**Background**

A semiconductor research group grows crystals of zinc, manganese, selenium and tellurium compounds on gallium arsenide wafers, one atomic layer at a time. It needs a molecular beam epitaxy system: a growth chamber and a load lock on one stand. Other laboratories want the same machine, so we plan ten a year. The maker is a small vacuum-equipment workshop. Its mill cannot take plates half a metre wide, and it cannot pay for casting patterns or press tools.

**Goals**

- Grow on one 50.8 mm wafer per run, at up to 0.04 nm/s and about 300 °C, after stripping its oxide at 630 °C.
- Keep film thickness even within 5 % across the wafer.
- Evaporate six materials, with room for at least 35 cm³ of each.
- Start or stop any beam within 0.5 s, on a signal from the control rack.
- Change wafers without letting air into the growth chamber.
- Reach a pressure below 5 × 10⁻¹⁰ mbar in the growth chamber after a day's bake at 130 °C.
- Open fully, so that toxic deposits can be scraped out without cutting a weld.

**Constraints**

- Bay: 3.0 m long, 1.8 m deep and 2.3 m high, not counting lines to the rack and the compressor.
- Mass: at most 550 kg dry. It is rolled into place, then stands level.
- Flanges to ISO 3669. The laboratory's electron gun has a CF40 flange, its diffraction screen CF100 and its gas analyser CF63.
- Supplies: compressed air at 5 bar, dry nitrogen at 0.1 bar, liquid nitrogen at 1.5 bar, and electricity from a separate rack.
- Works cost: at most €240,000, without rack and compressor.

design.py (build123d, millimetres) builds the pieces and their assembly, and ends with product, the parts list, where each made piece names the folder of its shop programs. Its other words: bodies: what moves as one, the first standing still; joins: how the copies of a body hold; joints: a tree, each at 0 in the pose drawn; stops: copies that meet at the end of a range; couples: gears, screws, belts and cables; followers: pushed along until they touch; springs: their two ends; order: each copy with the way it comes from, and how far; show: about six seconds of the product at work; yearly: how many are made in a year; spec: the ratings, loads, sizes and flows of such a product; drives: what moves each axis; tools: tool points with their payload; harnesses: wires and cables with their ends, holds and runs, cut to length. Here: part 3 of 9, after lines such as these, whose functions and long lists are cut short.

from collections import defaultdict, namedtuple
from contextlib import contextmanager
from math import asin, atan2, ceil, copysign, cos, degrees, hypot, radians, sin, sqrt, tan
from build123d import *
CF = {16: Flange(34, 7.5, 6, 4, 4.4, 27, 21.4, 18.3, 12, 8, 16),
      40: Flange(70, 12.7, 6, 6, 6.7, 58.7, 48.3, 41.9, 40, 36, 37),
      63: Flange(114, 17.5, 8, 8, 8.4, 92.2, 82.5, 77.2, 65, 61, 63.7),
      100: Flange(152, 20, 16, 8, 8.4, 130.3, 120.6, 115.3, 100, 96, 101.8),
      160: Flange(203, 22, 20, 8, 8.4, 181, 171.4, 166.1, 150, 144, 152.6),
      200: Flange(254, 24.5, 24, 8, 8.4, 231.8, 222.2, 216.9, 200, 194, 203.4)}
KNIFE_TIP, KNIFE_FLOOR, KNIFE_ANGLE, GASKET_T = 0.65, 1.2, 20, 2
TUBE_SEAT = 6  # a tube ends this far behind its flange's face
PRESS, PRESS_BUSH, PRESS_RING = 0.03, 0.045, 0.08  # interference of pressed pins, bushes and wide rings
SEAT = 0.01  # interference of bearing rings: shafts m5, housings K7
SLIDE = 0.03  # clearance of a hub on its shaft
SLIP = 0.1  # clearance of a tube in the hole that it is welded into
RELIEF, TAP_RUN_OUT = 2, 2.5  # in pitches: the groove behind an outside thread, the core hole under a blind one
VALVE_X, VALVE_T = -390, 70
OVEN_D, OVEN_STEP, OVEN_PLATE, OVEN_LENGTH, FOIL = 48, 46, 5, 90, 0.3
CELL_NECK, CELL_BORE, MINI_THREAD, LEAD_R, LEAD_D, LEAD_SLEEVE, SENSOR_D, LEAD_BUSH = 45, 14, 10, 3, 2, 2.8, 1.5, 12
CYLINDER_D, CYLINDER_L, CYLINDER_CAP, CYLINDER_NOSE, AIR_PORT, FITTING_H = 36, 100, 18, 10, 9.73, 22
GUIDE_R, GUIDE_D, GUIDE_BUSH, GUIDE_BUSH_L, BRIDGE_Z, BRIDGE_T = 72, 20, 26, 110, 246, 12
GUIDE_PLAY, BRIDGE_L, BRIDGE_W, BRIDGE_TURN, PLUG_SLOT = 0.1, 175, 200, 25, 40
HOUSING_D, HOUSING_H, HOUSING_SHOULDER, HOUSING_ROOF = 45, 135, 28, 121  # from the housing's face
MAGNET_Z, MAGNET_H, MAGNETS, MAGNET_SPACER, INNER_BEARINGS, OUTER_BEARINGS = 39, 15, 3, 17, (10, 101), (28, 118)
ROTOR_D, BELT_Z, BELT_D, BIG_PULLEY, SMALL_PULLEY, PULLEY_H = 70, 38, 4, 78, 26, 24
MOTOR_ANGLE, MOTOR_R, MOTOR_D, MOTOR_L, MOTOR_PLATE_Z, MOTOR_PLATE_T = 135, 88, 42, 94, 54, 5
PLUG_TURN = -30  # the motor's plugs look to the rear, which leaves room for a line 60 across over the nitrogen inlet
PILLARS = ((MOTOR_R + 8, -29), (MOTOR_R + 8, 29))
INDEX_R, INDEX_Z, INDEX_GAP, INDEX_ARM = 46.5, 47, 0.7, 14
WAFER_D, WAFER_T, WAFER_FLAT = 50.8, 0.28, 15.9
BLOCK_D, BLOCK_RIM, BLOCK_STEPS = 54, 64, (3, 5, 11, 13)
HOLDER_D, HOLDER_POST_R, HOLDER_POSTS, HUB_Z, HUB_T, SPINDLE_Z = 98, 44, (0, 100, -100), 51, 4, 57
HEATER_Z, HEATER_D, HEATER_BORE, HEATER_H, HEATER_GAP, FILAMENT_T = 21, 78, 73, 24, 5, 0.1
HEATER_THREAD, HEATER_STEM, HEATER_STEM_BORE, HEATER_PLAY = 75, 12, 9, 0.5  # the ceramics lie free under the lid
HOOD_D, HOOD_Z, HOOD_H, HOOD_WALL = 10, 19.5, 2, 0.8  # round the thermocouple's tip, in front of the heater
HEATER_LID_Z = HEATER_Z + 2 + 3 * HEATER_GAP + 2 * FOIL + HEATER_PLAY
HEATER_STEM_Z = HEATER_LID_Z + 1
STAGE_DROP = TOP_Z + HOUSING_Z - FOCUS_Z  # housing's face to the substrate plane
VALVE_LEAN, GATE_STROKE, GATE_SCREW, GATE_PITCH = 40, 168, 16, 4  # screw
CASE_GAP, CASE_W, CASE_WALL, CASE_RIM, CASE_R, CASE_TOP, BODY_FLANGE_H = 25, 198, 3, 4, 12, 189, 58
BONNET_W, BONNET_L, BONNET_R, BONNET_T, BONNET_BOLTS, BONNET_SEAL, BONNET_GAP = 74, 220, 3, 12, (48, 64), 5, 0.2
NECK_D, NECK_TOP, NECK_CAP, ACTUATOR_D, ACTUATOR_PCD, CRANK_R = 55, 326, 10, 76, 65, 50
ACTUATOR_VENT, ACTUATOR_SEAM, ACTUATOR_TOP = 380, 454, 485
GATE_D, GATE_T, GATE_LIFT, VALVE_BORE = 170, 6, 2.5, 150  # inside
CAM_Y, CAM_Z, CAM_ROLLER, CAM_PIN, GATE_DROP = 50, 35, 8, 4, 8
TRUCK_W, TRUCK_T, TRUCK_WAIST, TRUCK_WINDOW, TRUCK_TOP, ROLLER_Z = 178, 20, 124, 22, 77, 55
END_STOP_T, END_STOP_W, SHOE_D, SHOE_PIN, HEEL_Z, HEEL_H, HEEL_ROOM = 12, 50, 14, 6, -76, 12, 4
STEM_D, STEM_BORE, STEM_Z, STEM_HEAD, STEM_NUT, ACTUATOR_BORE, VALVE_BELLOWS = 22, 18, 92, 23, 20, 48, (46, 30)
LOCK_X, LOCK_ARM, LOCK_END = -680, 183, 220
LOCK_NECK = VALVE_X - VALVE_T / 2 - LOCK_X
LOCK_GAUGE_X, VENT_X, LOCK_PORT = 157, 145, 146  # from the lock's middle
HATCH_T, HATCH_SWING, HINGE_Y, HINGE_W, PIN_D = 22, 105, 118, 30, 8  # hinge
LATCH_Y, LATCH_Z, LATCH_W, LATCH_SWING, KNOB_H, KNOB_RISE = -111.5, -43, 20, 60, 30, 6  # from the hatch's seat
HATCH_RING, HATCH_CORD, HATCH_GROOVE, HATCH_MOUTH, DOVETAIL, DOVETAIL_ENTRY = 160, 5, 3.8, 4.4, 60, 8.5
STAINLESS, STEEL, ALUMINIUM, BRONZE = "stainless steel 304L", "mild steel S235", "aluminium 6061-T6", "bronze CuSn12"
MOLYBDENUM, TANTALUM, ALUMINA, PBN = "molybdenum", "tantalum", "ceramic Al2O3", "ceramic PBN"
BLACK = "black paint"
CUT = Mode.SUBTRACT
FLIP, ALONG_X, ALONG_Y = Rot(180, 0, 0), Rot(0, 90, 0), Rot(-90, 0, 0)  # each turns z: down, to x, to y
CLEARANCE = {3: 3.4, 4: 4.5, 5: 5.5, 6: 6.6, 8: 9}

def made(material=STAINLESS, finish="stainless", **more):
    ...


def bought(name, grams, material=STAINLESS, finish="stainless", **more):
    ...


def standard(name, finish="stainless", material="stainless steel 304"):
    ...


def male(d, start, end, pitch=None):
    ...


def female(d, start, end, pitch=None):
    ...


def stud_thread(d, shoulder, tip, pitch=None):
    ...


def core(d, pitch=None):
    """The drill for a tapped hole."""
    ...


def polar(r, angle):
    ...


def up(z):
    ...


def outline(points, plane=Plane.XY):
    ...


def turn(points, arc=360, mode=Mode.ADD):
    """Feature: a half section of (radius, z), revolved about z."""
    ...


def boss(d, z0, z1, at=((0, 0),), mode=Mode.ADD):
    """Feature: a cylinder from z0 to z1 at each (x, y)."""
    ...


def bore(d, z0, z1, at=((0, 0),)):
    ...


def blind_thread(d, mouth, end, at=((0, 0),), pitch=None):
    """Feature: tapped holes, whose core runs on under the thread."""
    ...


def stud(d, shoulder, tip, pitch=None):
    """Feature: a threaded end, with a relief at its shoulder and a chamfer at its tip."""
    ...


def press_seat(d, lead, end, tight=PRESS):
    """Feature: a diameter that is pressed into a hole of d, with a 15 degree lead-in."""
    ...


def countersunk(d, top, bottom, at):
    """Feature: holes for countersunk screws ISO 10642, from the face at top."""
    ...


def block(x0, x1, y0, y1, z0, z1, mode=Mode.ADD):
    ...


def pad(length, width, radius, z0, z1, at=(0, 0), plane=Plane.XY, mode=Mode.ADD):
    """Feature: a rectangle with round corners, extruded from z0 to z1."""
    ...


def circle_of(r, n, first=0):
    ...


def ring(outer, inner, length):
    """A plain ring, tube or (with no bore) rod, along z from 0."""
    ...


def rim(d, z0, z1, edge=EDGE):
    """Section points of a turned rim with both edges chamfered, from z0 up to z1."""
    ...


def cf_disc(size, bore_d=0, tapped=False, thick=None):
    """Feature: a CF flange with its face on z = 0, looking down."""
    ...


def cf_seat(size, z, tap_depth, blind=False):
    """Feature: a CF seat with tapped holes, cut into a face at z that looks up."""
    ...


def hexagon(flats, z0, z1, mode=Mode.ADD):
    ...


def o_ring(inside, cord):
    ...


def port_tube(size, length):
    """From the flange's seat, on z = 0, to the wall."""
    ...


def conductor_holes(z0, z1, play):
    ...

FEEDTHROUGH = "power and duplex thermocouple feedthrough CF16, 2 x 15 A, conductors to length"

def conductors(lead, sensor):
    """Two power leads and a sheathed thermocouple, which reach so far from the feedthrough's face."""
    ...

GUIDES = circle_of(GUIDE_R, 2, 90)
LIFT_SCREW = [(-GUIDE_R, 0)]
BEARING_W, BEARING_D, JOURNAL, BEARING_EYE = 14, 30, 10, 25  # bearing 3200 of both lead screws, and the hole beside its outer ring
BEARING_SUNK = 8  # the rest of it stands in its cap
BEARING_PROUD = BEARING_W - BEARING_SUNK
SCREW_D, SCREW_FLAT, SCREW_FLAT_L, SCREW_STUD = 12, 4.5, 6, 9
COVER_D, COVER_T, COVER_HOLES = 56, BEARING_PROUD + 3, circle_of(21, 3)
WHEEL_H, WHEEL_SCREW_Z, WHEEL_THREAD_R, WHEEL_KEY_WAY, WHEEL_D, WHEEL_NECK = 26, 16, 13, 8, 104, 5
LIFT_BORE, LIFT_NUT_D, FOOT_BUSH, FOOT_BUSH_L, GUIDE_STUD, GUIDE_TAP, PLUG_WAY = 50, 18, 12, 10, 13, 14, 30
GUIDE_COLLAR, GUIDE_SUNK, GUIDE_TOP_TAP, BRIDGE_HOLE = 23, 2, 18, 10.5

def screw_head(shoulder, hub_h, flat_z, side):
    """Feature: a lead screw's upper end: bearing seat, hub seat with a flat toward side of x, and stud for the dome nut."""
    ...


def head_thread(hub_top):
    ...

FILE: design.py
@made(ALUMINIUM, "aluminium")
def make_bridge_plate():
    with BuildPart() as part:
        pad(BRIDGE_L, BRIDGE_W, 5, 0, BRIDGE_T, (-19, 0))
        with Locations(Rot(0, 0, BRIDGE_TURN)):
            bore(BRIDGE_HOLE, 0, BRIDGE_T, GUIDES)
            bore(4, 0, BRIDGE_T, [(x - GUIDE_R, y) for x, y in COVER_HOLES])
            bore(BEARING_EYE, 0, BRIDGE_T, LIFT_SCREW)
            bore(BEARING_D - SEAT, BRIDGE_T - BEARING_SUNK, BRIDGE_T, LIFT_SCREW)
        with BuildSketch():  # the heater's plug comes up through this slot's outer end, and goes down on its feedthrough
            with Locations(polar(PLUG_SLOT / 2, BRIDGE_TURN)):
                SlotCenterToCenter(PLUG_SLOT, PLUG_WAY, BRIDGE_TURN)
        extrude(amount=BRIDGE_T, mode=CUT)
    return part.part


@made(ALUMINIUM, "aluminium")
def make_bearing_cap():
    with BuildPart() as part:
        add(ring(COVER_D, BEARING_EYE, COVER_T))
        bore(BEARING_D + 2 * SLIP, 0, BEARING_PROUD)
        countersunk(4, COVER_T, 0, COVER_HOLES)
    return part.part


@made(ALUMINIUM, "aluminium")
def make_lift_wheel():
    with BuildPart() as part:
        turn([(0, 0), (7.5, 0), (7.5, WHEEL_NECK), *rim(WHEEL_D, WHEEL_NECK, WHEEL_H, 2), (0, WHEEL_H)])
        bore(JOURNAL, 0, WHEEL_H)
        with Locations(up(WHEEL_SCREW_Z) * ALONG_X):
            bore(4, 0, WHEEL_THREAD_R)
            bore(WHEEL_KEY_WAY, WHEEL_THREAD_R, WHEEL_D)
    return part.part


THRUST_BEARING = "double-row angular contact ball bearing 3200, 10 x 30 x 14, static rating 4.3 kN"


@bought(THRUST_BEARING, 14, "bearing steel 100Cr6", "steel")
def make_screw_bearing_inner():
    return ring(17, JOURNAL, BEARING_W)


@bought(THRUST_BEARING, 37, "bearing steel 100Cr6", "steel")
def make_screw_bearing_outer():
    return ring(BEARING_D, 17.1, BEARING_W)


# ---------------------------------------------------------------- manipulator: rotation
ROTOR_LIP_Z, ROTOR_LIP, END_PLAY = OUTER_BEARINGS[1] + 7, 4, 0.2
CLIP_Z, CLIP_GROOVE, CLIP_T = ROTOR_LIP_Z + ROTOR_LIP + 0.5, 42.5, 1.75  # DIN 471
STEM_BUSH_D, STEM_BUSH_L, ROOF_TAP = 18, 10, 8
HEATER_STEM_L = STAGE_DROP + HOUSING_ROOF + ROOF_TAP + TAP_RUN_OUT - HEATER_STEM_Z
ROTOR_NUT_Z = INNER_BEARINGS[1] + 12
ROTOR_BORE, ROTOR_SEAT, ROTOR_TUBE, ROTOR_TUBE_BORE, ROOF_D, NUT_FLATS = 42, 20, 25, 15, 36, 27  # bearings 6004
RETAINER_THREAD, RETAINER_PINS = 44, circle_of(19, 2)
DRIVE_BEARING_D, PULLEY_SEAT, PULLEY_HUB, PULLEY_SCREW_Z, MOTOR_SHAFT, MOTOR_FLAT = 58, 66, 20, 8.5, 8, 3
PULLEY_THREAD, PULLEY_NECK = (HOUSING_SHOULDER + 3.5, HOUSING_SHOULDER + 14), PULLEY_SEAT - 1.4


# Each tight seat is as wide as its ring. The lower 6004 floats in the housing, and the thin bearings float in the outer rotor when it is hot.
HOUSING_SEATS = [(HOUSING_D + SEAT, z, z + 7) for z in OUTER_BEARINGS]
HOUSING_BORES = [(ROTOR_BORE + SLIDE, INNER_BEARINGS[0] - 1, INNER_BEARINGS[1]), (ROTOR_BORE - SEAT, INNER_BEARINGS[1], ROTOR_NUT_Z)]


@made("stainless steel 316L", threads=[female(RETAINER_THREAD, KNIFE_FLOOR, INNER_BEARINGS[0] - 1.5, 1), female(HEATER_STEM, HOUSING_ROOF, HOUSING_ROOF + ROOF_TAP, 1)])
def make_rotor_housing():
    with BuildPart() as part:
        cf_disc(63)
        boss(HOUSING_D + 4, CF[63].thick, HOUSING_SHOULDER)
        turn([(0, CF[63].thick), *rim(HOUSING_D - SLIP, CF[63].thick, HOUSING_H), (0, HOUSING_H)])
        for seat in HOUSING_SEATS:
            boss(*seat)
        groove(HOUSING_D, CLIP_Z, CLIP_T + SLIP, (HOUSING_D - CLIP_GROOVE) / 2)
        cf_seat(16, HOUSING_H, MINI_THREAD, blind=True)
        bore(RETAINER_THREAD, 0, INNER_BEARINGS[0] - 1.5)
        bore(core(RETAINER_THREAD, 1), 0, INNER_BEARINGS[0])
        for seat in HOUSING_BORES:
            bore(*seat)
        bore(ROOF_D, 0, HOUSING_ROOF)
        blind_thread(HEATER_STEM, HOUSING_ROOF, HOUSING_ROOF + ROOF_TAP, pitch=1)
        bore(HEATER_STEM_BORE, 0, HOUSING_H)
    return part.part


@made(MOLYBDENUM, "steel", threads=[male(HEATER_STEM, 3, 11, 1), male(HEATER_STEM, HEATER_STEM_L - 13, HEATER_STEM_L - 3, 1)])
def make_heater_stem():
    """It grows as the heater's lid and leads do. It unscrews from the housing at its cold end, to which it brings 3 W."""
    with BuildPart() as part:
        boss(HEATER_STEM - 1.4, 0, HEATER_STEM_L)
        boss(HEATER_STEM, 3, HEATER_STEM_L - 3)
        bore(HEATER_STEM_BORE, 0, HEATER_STEM_L)
    return part.part


SPINDLE_END = SPINDLE_Z - STAGE_DROP
# The lower bearing is pressed over its own width only; the nut clamps the rest.
ROTOR_SEATS = [(ROTOR_SEAT + SEAT, INNER_BEARINGS[0], MAGNET_Z - MAGNET_SPACER), (ROTOR_SEAT - SEAT, MAGNET_Z - MAGNET_SPACER, ROTOR_NUT_Z - 3)]


@made(threads=[male(ROTOR_TUBE, SPINDLE_END + 5, SPINDLE_END + 15, 1.5), stud_thread(ROTOR_SEAT, ROTOR_NUT_Z - 3, ROTOR_NUT_Z + 7, 1)])
def make_rotor_tube():
    with BuildPart() as part:
        boss(ROTOR_TUBE - 2, SPINDLE_END, SPINDLE_END + 5)
        boss(ROTOR_TUBE, SPINDLE_END + 5, INNER_BEARINGS[0])
        for seat in ROTOR_SEATS:
            boss(*seat)
        stud(ROTOR_SEAT, ROTOR_NUT_Z - 3, ROTOR_NUT_Z + 7, 1)
        bore(ROTOR_TUBE_BORE, SPINDLE_END, HOUSING_H)
        bore(STEM_BUSH_D, SPINDLE_END, SPINDLE_END + STEM_BUSH_L + END_PLAY)
    return part.part


@made("ceramic BN", "white")
def make_stem_bush():
    """Keeps the heater's stem in the middle of the turning tube; it runs dry."""
    return ring(STEM_BUSH_D - SLIP, HEATER_STEM + 3 * SLIP, STEM_BUSH_L)


@standard("BEARING 6004")
def make_rotor_bearing_inner():
    """Open and degreased; it runs dry on tungsten disulphide."""
    return ring(27, 20, 12)


@standard("BEARING 6004")
def make_rotor_bearing_outer():
    return ring(42, 27.1, 12)


@made()
def make_magnet_spacer():
    return ring(26, 20.1, MAGNET_SPACER)


@bought("samarium-cobalt ring magnet 40 x 20 x 15, eight poles", 118, "magnet SmCo", "nickel")
def make_inner_magnet():
    return ring(40, 20.1, MAGNET_H)


@made(threads=[female(20, 0, 6, 1)])
def make_rotor_nut():
    with BuildPart() as part:
        turn([(10, 0), (13, 0), (13, 1), (15, 1), (15, 6), (10, 6)])
        block(-NUT_FLATS / 2, NUT_FLATS / 2, -20, 20, 0, 6, Mode.INTERSECT)
    return part.part


@made(threads=[male(RETAINER_THREAD, 0, 5.5, 1)])
def make_bearing_retainer():
    with BuildPart() as part:
        boss(RETAINER_THREAD, 0, 5.5)
        boss(ROTOR_BORE - 0.5, 0, 8)
        bore(33, 0, 8)
        bore(2.5, 0, 4, RETAINER_PINS)  # for a pin spanner
    return part.part


THIN_BEARING = "thin section ball bearing 45 x 58 x 7, radial"


@bought(THIN_BEARING, 18, "bearing steel 100Cr6", "steel")
def make_drive_bearing_inner():
    return ring(50, HOUSING_D, 7)


@bought(THIN_BEARING, 22, "bearing steel 100Cr6", "steel")
def make_drive_bearing_outer():
    return ring(DRIVE_BEARING_D, 50.1, 7)


@bought("shaft circlip DIN 471 45 x 1.75", 7, "spring steel", "blackened steel", flexible=True)
def make_circlip():
    inner, lug, gap, wide = CLIP_GROOVE / 2, 6.7, 5.6, 5
    with BuildPart() as part:
        boss(CLIP_GROOVE + 7.4, 0, CLIP_T, [(-1, 0)])
        block(0, inner + lug, -gap / 2 - wide, gap / 2 + wide, 0, CLIP_T)
        block(0, inner + lug, -gap / 2, gap / 2, 0, CLIP_T, CUT)
        bore(CLIP_GROOVE, 0, CLIP_T)
        bore(2.5, 0, CLIP_T, [(inner + lug / 2, side * (gap + wide) / 2) for side in (-1, 1)])
    return part.part


@made()
def make_circlip_spacer():
    """Brings the circlip out over the rotor's lip, where its lugs and the pliers have room."""
    return ring(HOUSING_D + 4, HOUSING_D + SLIP, CLIP_Z - ROTOR_LIP_Z - END_PLAY)


@bought("samarium-cobalt ring magnet 58 x 47 x 15, eight poles", 113, "magnet SmCo", "nickel")
def make_outer_magnet():
    return ring(57.9, 47, MAGNET_H)


@made(ALUMINIUM, "aluminium", threads=[male(PULLEY_SEAT, *PULLEY_THREAD, 1)])
def make_outer_rotor():
    """Bearings, spacers and magnets slide in, and the pulley clamps them against its lip. With no glue in it, it stays on for a bake."""
    foot, shoulder, top = HOUSING_SHOULDER + 0.5, HOUSING_SHOULDER + PULLEY_H + 0.5, ROTOR_LIP_Z + ROTOR_LIP
    with BuildPart() as part:
        boss(PULLEY_NECK, foot, shoulder)
        boss(PULLEY_SEAT, *PULLEY_THREAD)
        turn([(0, shoulder), *rim(ROTOR_D, shoulder, top), (0, top)])
        bore(DRIVE_BEARING_D + SEAT, foot, ROTOR_LIP_Z)
        bore(DRIVE_BEARING_D - 4, ROTOR_LIP_Z, top)
    return part.part


@made(ALUMINIUM, "aluminium")
def make_lower_rotor_spacer():
    return ring(DRIVE_BEARING_D - 0.1, DRIVE_BEARING_D - 6, MAGNET_Z - OUTER_BEARINGS[0] - 7)


@made(ALUMINIUM, "aluminium")
def make_upper_rotor_spacer():
    return ring(DRIVE_BEARING_D - 0.1, DRIVE_BEARING_D - 6, OUTER_BEARINGS[1] - MAGNET_Z - MAGNETS * MAGNET_H)


def belt_groove(pitch_d, z):
    """Feature: a flat-bottomed vee for the round belt."""
    root = (pitch_d - BELT_D) / 2
    turn([(root, z - 1.5), (root + 8, z - 4.5), (root + 8, z + 4.5), (root, z + 1.5)], mode=CUT)

@made("brass C360", "brass", threads=[female(PULLEY_SEAT, TAP_RUN_OUT, PULLEY_H, 1)])
def make_rotor_pulley():
    with BuildPart() as part:
        turn([(0, -2), *rim(BIG_PULLEY + 2, -2, PULLEY_H), (0, PULLEY_H)])
        blind_thread(PULLEY_SEAT, PULLEY_H, TAP_RUN_OUT, pitch=1)
        bore(DRIVE_BEARING_D - 4, -2, 0)  # its lip shuts the bearings into the rotor
        belt_groove(BIG_PULLEY, BELT_Z - HOUSING_SHOULDER)
        with Locations(up(INDEX_Z - HOUSING_SHOULDER) * ALONG_X):
            bore(4, 0, BIG_PULLEY)
    return part.part


@made("brass C360", "brass")
def make_motor_pulley():
    with BuildPart() as part:
        turn([(0, -5), *rim(SMALL_PULLEY + 2, -5, 5, 0.5), (PULLEY_HUB / 2, 5), (PULLEY_HUB / 2, 12), (0, 12)])
        bore(MOTOR_SHAFT, -5, 12)
        belt_groove(SMALL_PULLEY, 0)
        with Locations(up(PULLEY_SCREW_Z) * ALONG_X):
            bore(4, 0, 12)
    return part.part


@bought("round drive belt 4 mm, endless, 330 long", 6, "rubber PU", "black rubber", flexible=True)
def make_belt():
    big, small = BIG_PULLEY / 2, SMALL_PULLEY / 2
    leave = 90 - degrees(asin((big - small) / MOTOR_R))
    (ax, ay), (bx, by) = polar(big, leave), polar(small, leave)
    with BuildPart() as part:
        with BuildLine():
            Line((ax, ay), (MOTOR_R + bx, by))
            ThreePointArc((MOTOR_R + bx, by), (MOTOR_R + small, 0), (MOTOR_R + bx, -by))
            Line((MOTOR_R + bx, -by), (ax, -ay))
            ThreePointArc((ax, -ay), (-big, 0), (ax, ay))
        with BuildSketch(Plane((ax, ay, 0), x_dir=(0, 0, 1), z_dir=(MOTOR_R + bx - ax, by - ay, 0))):
            Circle(BELT_D / 2)
        sweep()
    return part.part


MOTOR = "planetary gear motor 42 mm, 24 V, 200 rpm, 0.9 N m, servo with encoder"
MOTOR_SCREWS = circle_of(17.5, 4, 45)
MOTOR_PLUG_Z, MOTOR_PLUG, MOTOR_SOCKET = 52, 92, (25, 35)  # the socket's thread M17 x 1, from the motor's axis
POWER_PLUG = Rot(0, 0, PLUG_TURN) * up(MOTOR_PLUG_Z) * ALONG_X
ENCODER_PLUG = Rot(0, 0, PLUG_TURN) * Pos(42, 0, MOTOR_L - 8) * ALONG_X  # M12, out past the bridge's edge
INDEX_LEAD = Rot(0, 0, -100) * Pos(MOTOR_D / 2 + 1, 0, MOTOR_L - 5) * ALONG_X  # the encoder's lead to the index sensor


@bought(MOTOR, 620, "steel", BLACK, threads=[*[female(4, (x, y, 0), (x, y, 8)) for x, y in MOTOR_SCREWS],
                                             male(17, *[tuple((POWER_PLUG * up(z)).position) for z in MOTOR_SOCKET], 1)])
def make_motor_case():
    with BuildPart() as part:
        turn([(0, 0), *rim(MOTOR_D, 0, 38), *rim(MOTOR_D, 38, 84), *rim(MOTOR_D - 4, 84, MOTOR_L), (0, MOTOR_L)])
        boss(25, -2, 0)
        with Locations(POWER_PLUG):
            boss(22, 15, MOTOR_SOCKET[0])
            boss(17, *MOTOR_SOCKET)
        with Locations(ENCODER_PLUG):
            boss(12, -28, 0)
        with Locations(INDEX_LEAD):
            boss(6, -6, 0)
        bore(8.1, -2, 20)
        bore(4, 0, 8, MOTOR_SCREWS)
    return part.part


@bought("cable plug M17, 4 poles, 14 A, screened, with cable clamp", 45, "brass", BLACK, threads=[female(17, *MOTOR_SOCKET, 1)])
def make_motor_plug():
    with BuildPart() as part:
        turn([(0, MOTOR_SOCKET[0]), *rim(22, MOTOR_SOCKET[0], MOTOR_PLUG - 15), (7, MOTOR_PLUG - 15), (7, MOTOR_PLUG), (0, MOTOR_PLUG)])
        bore(17, *MOTOR_SOCKET)
    return part.part


@bought(MOTOR, 20, "steel", "steel")
def make_motor_shaft():
    with BuildPart() as part:
        boss(MOTOR_SHAFT - 0.01, -26, 20)
        block(MOTOR_FLAT, MOTOR_SHAFT, -MOTOR_SHAFT, MOTOR_SHAFT, -26, -6, CUT)
    return part.part


INDEX_AT = (INDEX_R - MOTOR_R, 0)


@made(ALUMINIUM, "aluminium", threads=[female(8, (*INDEX_AT, 0), (*INDEX_AT, MOTOR_PLATE_T), 1)])
def make_motor_plate():
    with BuildPart() as part:
        pad(46, 76, 6, 0, MOTOR_PLATE_T)
        pad(MOTOR_R - INDEX_R + INDEX_ARM, INDEX_ARM, 6, 0, MOTOR_PLATE_T, (INDEX_AT[0] / 2, 0))
        bore(8, 0, MOTOR_PLATE_T, [INDEX_AT])
        bore(25.2, 0, MOTOR_PLATE_T)
        bore(4.5, 0, MOTOR_PLATE_T, MOTOR_SCREWS)
        bore(6.6, 0, MOTOR_PLATE_T, [(x - MOTOR_R, y) for x, y in PILLARS])
    return part.part


@made(ALUMINIUM, "aluminium")
def make_motor_pillar():
    return ring(12, 6.6, MOTOR_PLATE_Z)


# ---------------------------------------------------------------- manipulator: holder and heater
POSTS = [polar(HOLDER_POST_R, a) for a in HOLDER_POSTS]
HOLDER_T = BLOCK_STEPS[0] - 0.5
HUB_FLOOR, HUB_THREAD_Z, HUB_SCREW_Z, HUB_H, HUB_NECK = SPINDLE_Z - HUB_Z, 20, 26, 30, 36
POST_L, POST_TAP, POST_VENT = HUB_Z - BLOCK_STEPS[0], 8, 1
POST_VENTS = (POST_TAP, POST_L - POST_TAP)


@made(MOLYBDENUM, "steel", threads=[female(ROTOR_TUBE, HUB_FLOOR + 4, HUB_THREAD_Z, 1.5)])
def make_holder_hub():
    with BuildPart() as part:
        boss(HOLDER_D, 0, HUB_T)
        boss(HUB_NECK, 0, HUB_H)
        bore(ROTOR_TUBE_BORE, 0, HUB_H)
        bore(core(ROTOR_TUBE, 1.5), HUB_FLOOR, HUB_H)
        bore(ROTOR_TUBE, HUB_FLOOR + 4, HUB_H)
        bore(ROTOR_TUBE + SLIP, HUB_THREAD_Z, HUB_H)
        bore(CLEARANCE[3], 0, HUB_T, POSTS)
        with Locations(up(HUB_SCREW_Z) * ALONG_X):
            bore(4, 0, HUB_NECK)
    return part.part


@made(MOLYBDENUM, "steel", threads=[female(3, 0, POST_TAP), female(3, POST_L - POST_TAP, POST_L)])
def make_holder_post():
    with BuildPart() as part:
        boss(6, 0, POST_L)
        blind_thread(3, 0, POST_TAP)
        blind_thread(3, POST_L, POST_L - POST_TAP)
        with Locations(*[up(z) * ALONG_X for z in POST_VENTS]):
            bore(POST_VENT, -3, 3)
    return part.part


@made(MOLYBDENUM, "steel")
def make_holder_ring():
    with BuildPart() as part:
        boss(HOLDER_D, -HOLDER_T, 0)
        turn([(0, -HOLDER_T), (BLOCK_D / 2 + 0.2, -HOLDER_T), (BLOCK_D / 2 + 0.2, -1.5), (BLOCK_D / 2 + 1.7, 0), (0, 0)], mode=CUT)
        countersunk(3, -HOLDER_T, 0, POSTS)
    return part.part


@made(MOLYBDENUM, "steel")
def make_substrate_block():
    (seat, neck, flange, top), r0, r1 = BLOCK_STEPS, BLOCK_D / 2, BLOCK_RIM / 2
    with BuildPart() as part:
        turn([(0, 0), (r0, 0), (r0, seat), (r1, seat), (r1, neck), (r0, neck), (r0, flange), (r1, flange), (r1, top),
              (r0 - 3, top), (r0 - 3, seat), (0, seat)])
    return part.part


@bought("gallium arsenide wafer 50.8", 3, "gallium arsenide", "chrome")
def make_wafer():
    with BuildPart() as part:
        boss(WAFER_D, -WAFER_T, 0)
        block(sqrt(WAFER_D ** 2 - WAFER_FLAT ** 2) / 2, WAFER_D, -WAFER_D, WAFER_D, -1, 1, CUT)
    return part.part


LID_T, LID_BRIM, LID_H, LID_VENTS = HEATER_Z + HEATER_H - HEATER_LID_Z, 1.5, 10, circle_of(25, 2)


@made(MOLYBDENUM, "steel", threads=[female(HEATER_THREAD, HEATER_H - 7, HEATER_H, 1)])
def make_heater_can():
    with BuildPart() as part:
        add(ring(HEATER_D, HEATER_BORE - 5, HEATER_H))
        bore(HEATER_BORE, 1, HEATER_H)
        blind_thread(HEATER_THREAD, HEATER_H, HEATER_H - 7, pitch=1)
    return part.part


@made(MOLYBDENUM, "steel", threads=[stud_thread(HEATER_THREAD, LID_T, 0, 1), female(HEATER_STEM, 3.5, LID_H, 1)])
def make_heater_lid():
    with BuildPart() as part:
        stud(HEATER_THREAD, LID_T, 0, 1)
        boss(HEATER_D, LID_T, LID_T + LID_BRIM)
        boss(24, 0, LID_H)
        blind_thread(HEATER_STEM, LID_H, 3.5, pitch=1)
        bore(HEATER_STEM_BORE, 0, LID_H)
        bore(3, 0, LID_H, LID_VENTS)  # vents, and for a pin spanner
    return part.part


@made(PBN, "white")
def make_heater_plate():
    return ring(HEATER_BORE - 0.2, LEAD_SLEEVE + 0.7, 1)


@made(TANTALUM, "steel")
def make_sensor_hood():
    """Shades the thermocouple from the heater and opens it to the block's back. The block passes 1.7 under it on the fork."""
    with BuildPart() as part:
        add(ring(HOOD_D, SENSOR_D + 0.05, HOOD_H))
        bore(HOOD_D - 2 * HOOD_WALL, 0, HOOD_H - HOOD_WALL)
    return part.part


@made(TANTALUM, "steel")
def make_heater_filament():
    """One track of foil: from each lead it winds outward, and the halves meet round the rim. Hot, it has 1.8 ohm: 260 W at 12 A."""
    width, pitch, field, bridge = 2.4, 3.4, 27, 31
    xs = [LEAD_R + k * pitch for k in range(7)]
    half = [(LEAD_R, -width / 2)]
    for k, (a, b) in enumerate(zip(xs, xs[1:])):
        y = (-1) ** k * sqrt(field ** 2 - b ** 2)
        half += [(a, y), (b, y)]
    half.append((xs[-1], sqrt(bridge ** 2 - xs[-1] ** 2)))
    with BuildPart() as part:
        with BuildSketch():
            Circle(bridge + width / 2)
            Circle(bridge - width / 2, mode=CUT)
            with Locations((0, half[-1][1] - width / 2)):
                Rectangle(2 * xs[-1] + width, bridge, align=(Align.CENTER, Align.MIN), mode=Mode.INTERSECT)
            for (x0, y0), (x1, y1) in zip(half, half[1:]):
                with Locations(*[(side * (x0 + x1) / 2, (y0 + y1) / 2) for side in (-1, 1)]):
                    Rectangle(abs(x1 - x0) + width, abs(y1 - y0) + width)
        extrude(amount=FILAMENT_T)
    return part.part


@made(ALUMINA, "white")
def make_heater_spacer():
    return ring(HEATER_BORE - 1, HEATER_BORE - 6, HEATER_GAP)


@made(TANTALUM, "steel")
def make_heater_shield():
    return ring(HEATER_BORE - 0.2, 12, FOIL)


HEATER_REACH = STAGE_DROP + HOUSING_H - HEATER_Z - 2


@bought(FEEDTHROUGH, 50, MOLYBDENUM, "steel")
def make_heater_conductors():
    return conductors(HEATER_REACH - FILAMENT_T, STAGE_DROP + HOUSING_H - HOOD_Z)


@bought(FEEDTHROUGH, 24, ALUMINA, "white")
def make_heater_lead_sleeves():
    """They keep both leads off the stem and the shields, and take the thermocouple through filament and plate."""
    with BuildPart() as part:
        boss(LEAD_SLEEVE, HEATER_GAP / 2 - HEATER_REACH, 0, circle_of(LEAD_R, 2))
        boss(LEAD_SLEEVE, -HEATER_REACH - 1, 0)
        conductor_holes(-HEATER_REACH - 1, 0, 0)
    return part.part


# ---------------------------------------------------------------- gate valve: case and bonnet
BONNET_Z = CASE_TOP + BODY_FLANGE_H + BONNET_GAP  # the screws bear on the gasket alone
BONNET_HOLES, BONNET_TAP = [(side * BONNET_BOLTS[0] / 2, (k - 1.5) * BONNET_BOLTS[1]) for side in (-1, 1) for k in range(4)], 16
BONNET_FLOOR, BONNET_GASKET_T, BONNET_GASKET_W = 4, 1, 1
ACTUATOR_Z = NECK_TOP + NECK_CAP
ACTUATOR_HOLES, ACTUATOR_TAP, ACTUATOR_PILOT, PILOT_H = circle_of(ACTUATOR_PCD / 2, 4, 45), 12, 53, 3
ACTUATOR_ROOF = ACTUATOR_TOP - BEARING_SUNK - 3  # stops the open gate
CRANK_H, CRANK_T, CRANK_W, CRANK_SCREW_Z, SEAT_D = 16, 10, 22, 9, GATE_D + 2
CRANK_Z = ACTUATOR_TOP + BEARING_PROUD
FRONT_COVER, FRONT_W, FRONT_L, FRONT_T = Pos(0, -28, 394) * Rot(90, 0, 0), 50, 90, 3
FRONT_SCREWS, FRONT_TAP, GREASE_SLOT = circle_of(19, 2), 8, (14, 70)


def case_outline(inset, x0, x1, mode=Mode.ADD):
    """Feature: the valve case's outline, round at the bottom corners, from x0 to x1."""
    half = CASE_W / 2 + CASE_RIM - inset
    with BuildSketch(Plane.YZ.offset(x0), mode=Mode.PRIVATE) as sketch:
        with Locations((0, -half)):
            Rectangle(2 * half, half + CASE_TOP, align=(Align.CENTER, Align.MIN))
        fillet(sketch.vertices().group_by(Axis.Y)[0], CASE_R + CASE_RIM - inset)
    extrude(sketch.sketch, x1 - x0, dir=(1, 0, 0), mode=mode)


@made()
def make_valve_side():
    with BuildPart() as part:
        case_outline(0, 0, CASE_WALL)
        with Locations(ALONG_X):
            bore(SEAT_D + 2 * SLIP, 0, CASE_WALL)
    return part.part


@made()
def make_valve_rim():
    with BuildPart() as part:
        case_outline(0, -CASE_GAP / 2, CASE_GAP / 2)
        case_outline(CASE_RIM, -CASE_GAP / 2, CASE_GAP / 2, CUT)
    return part.part


@made()
def make_valve_port_ring():
    depth = (VALVE_T - CASE_GAP) / 2
    with BuildPart() as part:
        cf_disc(160, VALVE_BORE, True, depth - CASE_WALL)
        boss(SEAT_D, depth - CASE_WALL, depth)
        bore(VALVE_BORE, 0, depth)
    return part.part


@made("stainless steel 17-4PH")
def make_valve_stop():
    with BuildPart() as part:
        block(-11, 11, -END_STOP_W / 2, END_STOP_W / 2, 0, END_STOP_T)
    return part.part


def bonnet_seat(grow, z0, z1, mode=Mode.ADD):
    """Feature: the gasket's outline, grown by so much."""
    pad(CASE_GAP + 2 * (BONNET_SEAL + grow), CASE_W + 2 * (BONNET_SEAL + grow), 6 + grow, z0, z1, mode=mode)


@made()
def make_valve_body_flange():
    with BuildPart() as part:
        pad(BONNET_W, BONNET_L, BONNET_R, 0, BODY_FLANGE_H)
        pad(CASE_GAP, CASE_W, 0.5, 0, BODY_FLANGE_H, mode=CUT)
        bonnet_seat(0.2, BODY_FLANGE_H + BONNET_GAP - BONNET_GASKET_T, BODY_FLANGE_H, CUT)
        blind_thread(8, BODY_FLANGE_H, BODY_FLANGE_H - BONNET_TAP, BONNET_HOLES)
    return part.part


@made("copper OFHC", "copper")
def make_bonnet_gasket():
    """Annealed, it is a wire seal like the lid's: the screws put 255 N on each mm of it, over three times what soft copper bears."""
    with BuildPart() as part:
        bonnet_seat(0, 0, BONNET_GASKET_T)
        bonnet_seat(-BONNET_GASKET_W, 0, BONNET_GASKET_T, CUT)
    return part.part


@made()
def make_bonnet():
    with BuildPart() as part:
        pad(BONNET_W, BONNET_L, BONNET_R, 0, BONNET_T)
        bore(VALVE_BELLOWS[1], 0, BONNET_T)
        bore(NECK_D + SLIP, BONNET_FLOOR, BONNET_T)
        bore(CLEARANCE[8], 0, BONNET_T, BONNET_HOLES)
    return part.part


@made()
def make_valve_neck():
    return ring(NECK_D, ACTUATOR_BORE, NECK_TOP - BONNET_Z - BONNET_FLOOR)


@made()
def make_valve_neck_flange():
    with BuildPart() as part:
        turn([(0, 0), *rim(ACTUATOR_D, 0, NECK_CAP), (0, NECK_CAP)])
        boss(ACTUATOR_PILOT - SLIP, 0, NECK_CAP + PILOT_H - 0.5)
        bore(ACTUATOR_BORE, 0, NECK_CAP + PILOT_H - 0.5)
        bore(CLEARANCE[5], 0, NECK_CAP, ACTUATOR_HOLES)
    return part.part


@made(ALUMINIUM, "aluminium")
def make_valve_actuator():
    with BuildPart() as part:
        turn([(0, ACTUATOR_Z), *rim(ACTUATOR_D, ACTUATOR_Z, ACTUATOR_SEAM - 1, 1.5), *rim(ACTUATOR_D, ACTUATOR_SEAM + 1, ACTUATOR_TOP, 1.5), (0, ACTUATOR_TOP)])
        bore(ACTUATOR_PILOT, ACTUATOR_Z, ACTUATOR_Z + PILOT_H)
        bore(ACTUATOR_BORE, ACTUATOR_Z, ACTUATOR_ROOF)
        bore(BEARING_EYE, ACTUATOR_Z, ACTUATOR_TOP)
        bore(BEARING_D - SEAT, ACTUATOR_TOP - BEARING_SUNK, ACTUATOR_TOP)
        blind_thread(5, ACTUATOR_Z, ACTUATOR_Z + ACTUATOR_TAP, ACTUATOR_HOLES)
        bore(4, ACTUATOR_ROOF, ACTUATOR_TOP, COVER_HOLES)
        with Locations(up(ACTUATOR_VENT) * ALONG_X):
            bore(AIR_PORT, -ACTUATOR_D, 0)
        with Locations(FRONT_COVER):
            block(-ACTUATOR_D, ACTUATOR_D, -FRONT_L / 2 - 1, FRONT_L / 2 + 1, 0, ACTUATOR_D, CUT)
            blind_thread(4, 0, -FRONT_TAP, FRONT_SCREWS)
        with BuildSketch(Plane(FRONT_COVER)):
            SlotOverall(*GREASE_SLOT[::-1], rotation=90)
        extrude(amount=-ACTUATOR_BORE / 2, mode=CUT)
    return part.part


@made("aluminium 5052-H32", BLACK)
def make_actuator_cover():
    """Over the slot through which the gate's screw is greased."""
    with BuildPart() as part:
        pad(FRONT_W, FRONT_L, 2, 0, FRONT_T)
        countersunk(4, FRONT_T, 0, FRONT_SCREWS)
    return part.part


REED_H, REED_TAIL = 8, 17  # switches and their bands


def reed_socket(d):
    return Pos(0, d / 2 + 2 * REED_H, REED_TAIL - 5) * ALONG_Y


def reed_switch(d):
    """Its band is drawn tight round a tube of d."""
    with BuildPart() as part:
        boss(d + 0.8, -3, 3)
        block(-5, 5, 0, d / 2 + REED_H, -5, REED_TAIL)
        with Locations(reed_socket(d)):
            boss(8, -REED_H, 0)
        bore(d, -5, REED_TAIL)
    return part.part


REED = "reed switch with lamp, 24 V 0.1 A, socket M8, on a band clip"


@bought(f"{REED} {NECK_D}", 9, flexible=True)
def make_reed_switch_55():
    return reed_switch(NECK_D)


@bought(f"{REED} {ACTUATOR_D}", 10, flexible=True)
def make_reed_switch_76():
    return reed_switch(ACTUATOR_D)


@bought(f"Hall cylinder sensor, one polarity, on at 5 mT, off at 4.5 mT, PNP 24 V 0.1 A, socket M8, on a band clip {NECK_D}", 9, flexible=True)
def make_shut_sensor():
    """Set on the flank of the magnet's field: on 0.6 before the stem's stop, off by 1, where the O-ring is still squeezed 17%."""
    return reed_switch(NECK_D)


@bought("breather G1/8, sintered bronze disc", 6, "brass", "brass", threads=[male(AIR_PORT, -6, 0)])
def make_breather():
    with BuildPart() as part:
        hexagon(13, 0, 4)
        turn([(0, 4), (5.5, 4), (4.5, 6.5), (0, 6.5)])
        boss(AIR_PORT, -6, 0)
        bore(6, -6, 4)
        bore(1, 4, 6.5, circle_of(2, 6))
    return part.part


# ---------------------------------------------------------------- gate valve: stem, carriage and gate
NUT_BRIM, NUT_THREAD, HEAD_BRIM, STEM_SOCKET, NUT_PINS = 4, 24, 3, 2, circle_of(14, 2)
NUT_MAGNET_R, NUT_MAGNET_W, NUT_MAGNET_T = 19, 5, 2.5
NUT_Z = ACTUATOR_ROOF - GATE_STROKE - NUT_BRIM
SCREW_TIP, SCREW_NECK = NUT_Z + NUT_BRIM - STEM_NUT - 3, ACTUATOR_ROOF - 2.5 * GATE_PITCH
VALVE_BELLOWS_L = NUT_Z - HEAD_BRIM - BONNET_Z - BONNET_FLOOR
GATE_RING, GATE_CORD, GATE_MOUTH, GATE_GROOVE, GATE_ENTRY = 156, 4, 3.5, 3, 7
GATE_VENTS = circle_of((GATE_RING + GATE_CORD) / 2, 2, 90)
GATE_X, RIB_T, RIB_W, RIB_L, RIB_PLAY, CAM_PLAY = CASE_GAP / 2 - GATE_T, 8, 15, 2 * CAM_Z + 22, 0.2, 0.1
BEAD_LAND, BEAD_DEEP = 5, 2.5  # room in the carriage for the ribs' fillet welds of 2
BEAD_POCKET = (RIB_T + 2 * BEAD_LAND, RIB_L + GATE_DROP + 2 * BEAD_LAND)
CAM_PINS = [(GATE_X - (RIB_W + GATE_LIFT) / 2, z - GATE_DROP / 2) for z in (CAM_Z, -CAM_Z)]
TRUCK_X0, TRUCK_X1, TRUCK_PIN_L = 1 - CASE_GAP / 2, GATE_X - GATE_LIFT, TRUCK_WAIST - 2 * CAM_Y
TRUCK_MIDDLE, GATE_ROOM, WINDOW_R = (TRUCK_X0 + TRUCK_X1) / 2, GATE_D + GATE_DROP + 1, 3
TONGUE_X, TONGUE_Z, TONGUE_TOP, CLEVIS_W, CLEVIS_PIN, CLEVIS_Z = TRUCK_X1 - 0.5, 58, GATE_D / 2 + 2, 40, 6, 70
ROLLER_D, ROLLER_BORE, ROLLER_W, AXLE_D, AXLE_L, AXLE_HOLE, AXLE_COLLAR, AXLE_VENT = 24, 9, 7, 6, 10, 12, 1.5, 3
ROLLER_X = (ROLLER_D - CASE_GAP) / 2
SPRING_D, SPRING_WIRE, SPRING_L, SPRING_FREE, SPRING_HOLE, SPRING_GUIDE, GATE_LUG_T, GATE_LUG_H = 10, 1.2, 30, 44, 10.5, 14, 4, 12
SPRING_Z = TONGUE_Z - SPRING_L
END_STOP_Z, HEEL_X = END_STOP_T - CASE_W / 2, GATE_X - RIB_W / 2


@made("stainless steel 303", threads=[male(GATE_SCREW, SCREW_TIP, SCREW_NECK, GATE_PITCH), head_thread(CRANK_Z + CRANK_H)])
def make_valve_screw():
    with BuildPart() as part:
        boss(GATE_SCREW, SCREW_TIP, SCREW_NECK)  # Tr16x4, left-handed
        boss(GATE_SCREW - GATE_PITCH - 0.6, SCREW_NECK, ACTUATOR_ROOF)
        boss(SCREW_D + 2, ACTUATOR_ROOF, CRANK_Z - BEARING_W)
        screw_head(CRANK_Z - BEARING_W, CRANK_H, CRANK_SCREW_Z, -1)
    return part.part


@made(BRONZE, "bronze", threads=[female(GATE_SCREW, NUT_BRIM - STEM_NUT, NUT_BRIM, GATE_PITCH), stud_thread(NUT_THREAD, 0, NUT_BRIM - STEM_NUT, 1)])
def make_valve_nut():
    """Its brim guides the stem in the neck and the actuator."""
    with BuildPart() as part:
        turn([(0, 0), *rim(ACTUATOR_BORE - 0.5, 0, NUT_BRIM), (0, NUT_BRIM)])
        stud(NUT_THREAD, 0, NUT_BRIM - STEM_NUT, 1)
        bore(GATE_SCREW, NUT_BRIM - STEM_NUT, NUT_BRIM)
        bore(3, 0, NUT_BRIM, NUT_PINS)  # for a pin spanner
        groove(2 * NUT_MAGNET_R + NUT_MAGNET_W + 2 * SLIP, NUT_BRIM - NUT_MAGNET_T - SLIP, NUT_BRIM, NUT_MAGNET_W + 2 * SLIP)
    return part.part


@bought("samarium-cobalt ring magnet 43 x 33 x 2.5", 12, "magnet SmCo", "nickel")
def make_nut_magnet():
    """Works the switches at both ends of the gate's stroke."""
    return ring(2 * NUT_MAGNET_R + NUT_MAGNET_W, 2 * NUT_MAGNET_R - NUT_MAGNET_W, NUT_MAGNET_T)


@made(threads=[female(NUT_THREAD, NUT_BRIM - STEM_NUT - 1, 0, 1)])
def make_valve_stem_head():
    with BuildPart() as part:
        boss(VALVE_BELLOWS[0], -HEAD_BRIM, 0)
        boss(VALVE_BELLOWS[1] - 2, -STEM_HEAD, 0)
        blind_thread(NUT_THREAD, 0, NUT_BRIM - STEM_NUT - 1, pitch=1)
        bore(STEM_BORE, -STEM_HEAD, 0)
        bore(STEM_D + SLIP, -STEM_HEAD, STEM_SOCKET - STEM_HEAD)
    return part.part


@made()
def make_valve_stem():
    """Vacuum lies outside it; the screw runs in the air within."""
    return ring(STEM_D, STEM_BORE, NUT_Z - STEM_HEAD + STEM_SOCKET - STEM_Z)


@made()
def make_valve_stem_foot():
    with BuildPart() as part:
        boss(STEM_D, TONGUE_Z, STEM_Z)
        boss(STEM_BORE - SLIP, STEM_Z, STEM_Z + STEM_SOCKET)
        block(TONGUE_X, STEM_D, -STEM_D, STEM_D, TONGUE_Z, TONGUE_TOP, CUT)  # passes behind the gate
        with Locations(Pos(TRUCK_MIDDLE, 0, CLEVIS_Z) * ALONG_Y):
            bore(CLEVIS_PIN - PRESS, -STEM_D, STEM_D)
    return part.part


@made("stainless steel 316L")
def make_valve_bellows():
    """The air stands outside it, so it cannot squirm; it stretches as the gate opens."""
    return ring(*VALVE_BELLOWS, VALVE_BELLOWS_L)


@made()
def make_gate_carriage():
    half, waist, clevis, notch = TRUCK_W / 2, TRUCK_WAIST / 2, CLEVIS_W / 2, STEM_D / 2 + 0.2
    near, far, plane = ROLLER_Z - 8, ROLLER_Z + 8, Plane.YZ.offset(TRUCK_X0)
    edge = [(END_STOP_W / 2 - 3, END_STOP_Z), (waist, -far), (half, -far), (half, -near), (waist, -near), (waist, near), (half, near), (half, far),
            (clevis, far), (clevis, TRUCK_TOP), (notch, TRUCK_TOP), (notch, TONGUE_Z)]
    low, high = SPRING_Z - GATE_LUG_H - GATE_DROP - 1, TONGUE_Z - SPRING_GUIDE
    with BuildPart() as part:
        extrude(outline(edge + [(-y, z) for y, z in edge[::-1]], plane), TRUCK_T)
        pad(SPRING_D + 2, high - low, WINDOW_R, 0, TRUCK_T, (0, (low + high) / 2), plane, CUT)
        pad(RIB_W + 2 * HEEL_ROOM, 2 * (HEEL_Z + HEEL_H + HEEL_ROOM - END_STOP_Z), WINDOW_R, 0, TRUCK_T, (0, END_STOP_Z), plane, CUT)
        for side in (-1, 1):
            pad(RIB_T + 2 * RIB_PLAY, RIB_L + GATE_DROP + 2 * WINDOW_R, WINDOW_R, 0, TRUCK_T, (side * CAM_Y, -GATE_DROP / 2), plane, CUT)
            pad(*BEAD_POCKET, BEAD_LAND, TRUCK_X1 - BEAD_DEEP - TRUCK_X0, TRUCK_T, (side * CAM_Y, -GATE_DROP / 2), plane, CUT)
            pad(TRUCK_WINDOW, RIB_L, WINDOW_R, 0, TRUCK_T, (side * (waist - TRUCK_PIN_L - TRUCK_WINDOW / 2), 0), plane, CUT)
        with Locations(up(-GATE_DROP / 2) * ALONG_X):
            bore(GATE_ROOM, TRUCK_X1, CASE_GAP)
        bore(SPRING_HOLE, high - WINDOW_R, TONGUE_Z, [(TRUCK_MIDDLE, 0)])
        with Locations(*[Pos(x, 0, z) * ALONG_Y for x, z in CAM_PINS]):
            for side in (-1, 1):
                bore(CAM_PIN - PRESS, side * waist, side * (waist - TRUCK_PIN_L))
        with Locations(*[Pos(ROLLER_X, 0, z) * ALONG_Y for z in (-ROLLER_Z, ROLLER_Z)]):
            for side in (-1, 1):
                bore(AXLE_D, side * half, side * (half - AXLE_HOLE))
        with Locations(Pos(TRUCK_MIDDLE, 0, CLEVIS_Z) * ALONG_Y):
            bore(CLEVIS_PIN, -clevis, clevis)
    return part.part


@made()
def make_gate():
    """A dovetail groove keeps the O-ring. Two round spots, wider than the cord, vent both its corners and let the cutter in."""
    r, mouth, z = (GATE_RING + GATE_CORD) / 2, GATE_MOUTH / 2, GATE_T - GATE_GROOVE
    floor = mouth + GATE_GROOVE / tan(radians(DOVETAIL))
    with BuildPart() as part:
        boss(GATE_D, 0, GATE_T)
        turn([(r - mouth, GATE_T), (r - floor, z), (r + floor, z), (r + mouth, GATE_T)], mode=CUT)
        bore(GATE_ENTRY, z, GATE_T, GATE_VENTS)
    return part.part


@made("stainless steel 17-4PH")
def make_gate_rib():
    """Its slots are ramps on the carriage's cam rollers."""
    with BuildPart() as part:
        block(GATE_X - RIB_W, GATE_X, -RIB_T / 2, RIB_T / 2, -RIB_L / 2, RIB_L / 2)
        with BuildSketch(Plane.XZ):
            for x, z in CAM_PINS:
                SlotCenterPoint((x + GATE_LIFT / 2, z + GATE_DROP / 2), (x, z), CAM_ROLLER + CAM_PLAY)
        extrude(amount=RIB_T, both=True, mode=CUT)
    return part.part


@made("bronze CuAl10", "bronze")
def make_cam_roller():
    return ring(CAM_ROLLER, CAM_PIN + 0.05, RIB_T)


@made()
def make_gate_lug():
    """The spring stands on it, and runs the gate down its ramps and off the seat."""
    half, tang = GATE_LUG_T / 2, SPRING_D / 2 - 2
    with BuildPart() as part:
        block(TRUCK_MIDDLE - SPRING_D / 2, GATE_X, -half, half, -GATE_LUG_H, 0)
        block(TRUCK_MIDDLE - tang, TRUCK_MIDDLE + tang, -half, half, 0, 5)
    return part.part


@made()
def make_gate_heel():
    """Welded on the gate's back along its sides and top, away from the O-ring's groove."""
    with BuildPart() as part:
        block(-RIB_W / 2, RIB_W / 2, -RIB_W / 2, RIB_W / 2, 0, HEEL_H)
        bore(SHOE_PIN, 0, HEEL_H)
    return part.part


@made(BRONZE, "bronze")
def make_gate_shoe():
    """It comes out with the gate, to be driven out and renewed."""
    with BuildPart() as part:
        turn([(0, END_STOP_Z - HEEL_Z), *rim(SHOE_D, END_STOP_Z - HEEL_Z, 0, 0.5), (0, 0)])
        press_seat(SHOE_PIN, HEEL_H - 2, 0)
    return part.part


@standard(f"ORING {GATE_RING}x{GATE_CORD}", "black rubber", "rubber FKM")
def make_gate_seal():
    return o_ring(GATE_RING, GATE_CORD)


@made("stainless steel 17-4PH")
def make_roller_axle():
    """Its end guides the carriage along the case's rim."""
    with BuildPart() as part:
        press_seat(AXLE_D, -AXLE_L, 0)
        boss(ROLLER_BORE + 3, 0, AXLE_COLLAR)
        press_seat(ROLLER_BORE, (CASE_W - TRUCK_W) / 2 - 0.3, 0, SEAT / 2)
        bore(AXLE_VENT, -AXLE_L, CASE_W)
    return part.part


@standard("BEARING 609")
def make_gate_roller():
    """Open and degreased; it runs dry on tungsten disulphide."""
    return ring(ROLLER_D, ROLLER_BORE, ROLLER_W)


@standard("ISO2338 4x24")
def make_cam_pin():
    return ring(CAM_PIN, 0, TRUCK_PIN_L)


@standard("ISO2338 6x40")
def make_clevis_pin():
    return ring(CLEVIS_PIN, 0, CLEVIS_W)


@made("stainless steel 304")
def make_gate_spring():
    return ring(SPRING_D, SPRING_D - 2 * SPRING_WIRE, SPRING_L)


@made(ALUMINIUM, BLACK)
def make_valve_crank():
    with BuildPart() as part:
        with BuildSketch(Plane.XY.offset(CRANK_H - CRANK_T)):
            with Locations((CRANK_R / 2, 0)):
                SlotCenterToCenter(CRANK_R, CRANK_W)
        extrude(amount=CRANK_T)
        boss(15, 0, CRANK_H)
        bore(JOURNAL, 0, CRANK_H)
        bore(6, 0, CRANK_H, [(CRANK_R, 0)])
        with Locations(up(CRANK_SCREW_Z) * ALONG_X):
            bore(4, -CRANK_W, 0)
    return part.part


@bought("tapered handle 16 x 26, stud M6", 11, "aluminium", "aluminium", threads=[male(6, -9, 0)])
def make_crank_handle():
    with BuildPart() as part:
        turn([(0, -9), (3, -9), (3, 0), (5.5, 0), (8, 21), (5, 26), (0, 26)])
    return part.part


# ---------------------------------------------------------------- load lock
def lock_arm(face, port_z=None):
    """One arm of the six-way cross: along z from the lock's middle, mitred to its four neighbours."""
    length = face - TUBE_SEAT
    with BuildPart() as part:
        add(port_tube(160, length))
        for plane in (Plane.XZ, Plane.YZ):
            extrude(outline([(0, 0), (length, length), (-length, length)], plane), length, both=True, mode=Mode.INTERSECT)
        if port_z:
            with Locations(up(port_z) * ALONG_Y):
                bore(CF[40].tube + SLIP, 0, length)
    return part.part


@made()
def make_lock_arm():
    return lock_arm(LOCK_ARM)


@made()
def make_lock_valve_arm():
    return lock_arm(LOCK_NECK, LOCK_GAUGE_X)


@made()
def make_lock_rod_arm():
    return lock_arm(LOCK_END, VENT_X)


@made()
def make_hatch_flange():
    """A dovetail groove keeps the O-ring; its cutter goes in at a round spot."""
    c, r, mouth = CF[160], (HATCH_RING + HATCH_CORD) / 2, HATCH_MOUTH / 2
    floor = mouth + HATCH_GROOVE / tan(radians(DOVETAIL))
    with BuildPart() as part:
        turn([(c.bore / 2, 0), (r - mouth, 0), (r - floor, HATCH_GROOVE), (r + floor, HATCH_GROOVE), (r + mouth, 0),
              *rim(c.od, 0, c.thick), (c.bore / 2, c.thick)])
        bore(DOVETAIL_ENTRY, 0, HATCH_GROOVE, [(0, r)])
        bore(c.tube + SLIP, TUBE_SEAT, c.thick)
    return part.part

@standard(f"ORING {HATCH_RING}x{HATCH_CORD}", "black rubber", "rubber FKM")
def make_hatch_seal():
    return o_ring(HATCH_RING, HATCH_CORD)


LUG_ROUND, LUG_FILLET, LATCH_LUG_W, LATCH_LUG_TIP, LATCH_SLOT = 10, 5.5, 46, 12, LATCH_W + 4


def hatch_plan():
    """The knob bears on a fork on both sides of the swing bolt, which cannot swing out until the knob is backed off."""
    with BuildSketch(mode=Mode.PRIVATE) as plan:
        Circle((CF[160].od - 1) / 2)
        Rectangle(HINGE_W, HINGE_Y + HATCH_T / 2, align=(Align.CENTER, Align.MIN))
        Rectangle(LATCH_LUG_W, LATCH_LUG_TIP - LATCH_Y, align=(Align.CENTER, Align.MAX))
        fillet(plan.vertices().sort_by_distance((0, 0, 0)).filter_by(lambda v: abs(v.X) < LATCH_LUG_W)[:4], LUG_FILLET)
        fillet(plan.vertices().group_by(Axis.Y)[0], LUG_FILLET)
        with Locations((0, LATCH_Y - LATCH_SLOT / 2)):
            RectangleRounded(LATCH_SLOT, 2 * LATCH_SLOT, LUG_FILLET, mode=CUT)
    return plan.sketch


@made(ALUMINIUM, "aluminium")
def make_hatch():
    with BuildPart() as part:
        extrude(hatch_plan(), HATCH_T)
        fillet(part.edges().filter_by(Axis.X).group_by(Axis.Y)[-1], LUG_ROUND)
        with Locations(Pos(0, HINGE_Y, HATCH_T / 2) * ALONG_X):
            bore(PIN_D + 0.2, -HINGE_W, HINGE_W)  # the hatch floats on its seal
    return part.part


def pin_places(y, z, thick, angle):
    """A pivot, and the pin on which its arm lies when it leans so far from upright toward +y."""
    side = copysign((thick + PIN_D) / 2, angle)
    (along_z, along_y), (off_z, off_y) = polar(PIN_D, angle), polar(side, angle + 90)
    return [(y, z), (y + along_y + off_y, z + along_z + off_z)]


def pin_holes(places, width):
    """Feature: holes along x, reamed under size so that the dowels stay."""
    with Locations(*[Pos(0, y, z) * ALONG_X for y, z in places]):
        bore(PIN_D - PRESS, -width / 2, width / 2)


HINGE_PINS = pin_places(HINGE_Y, HATCH_T / 2, HATCH_T, HATCH_SWING - 90)
LATCH_PINS = pin_places(LATCH_Y, LATCH_Z, LATCH_W, -LATCH_SWING)
HINGE_BLOCK, HINGE_FLOOR, HINGE_CHEEK, LATCH_BLOCK, FORK_PLAY = 50, -2, HINGE_Y - 9, 40, 0.2
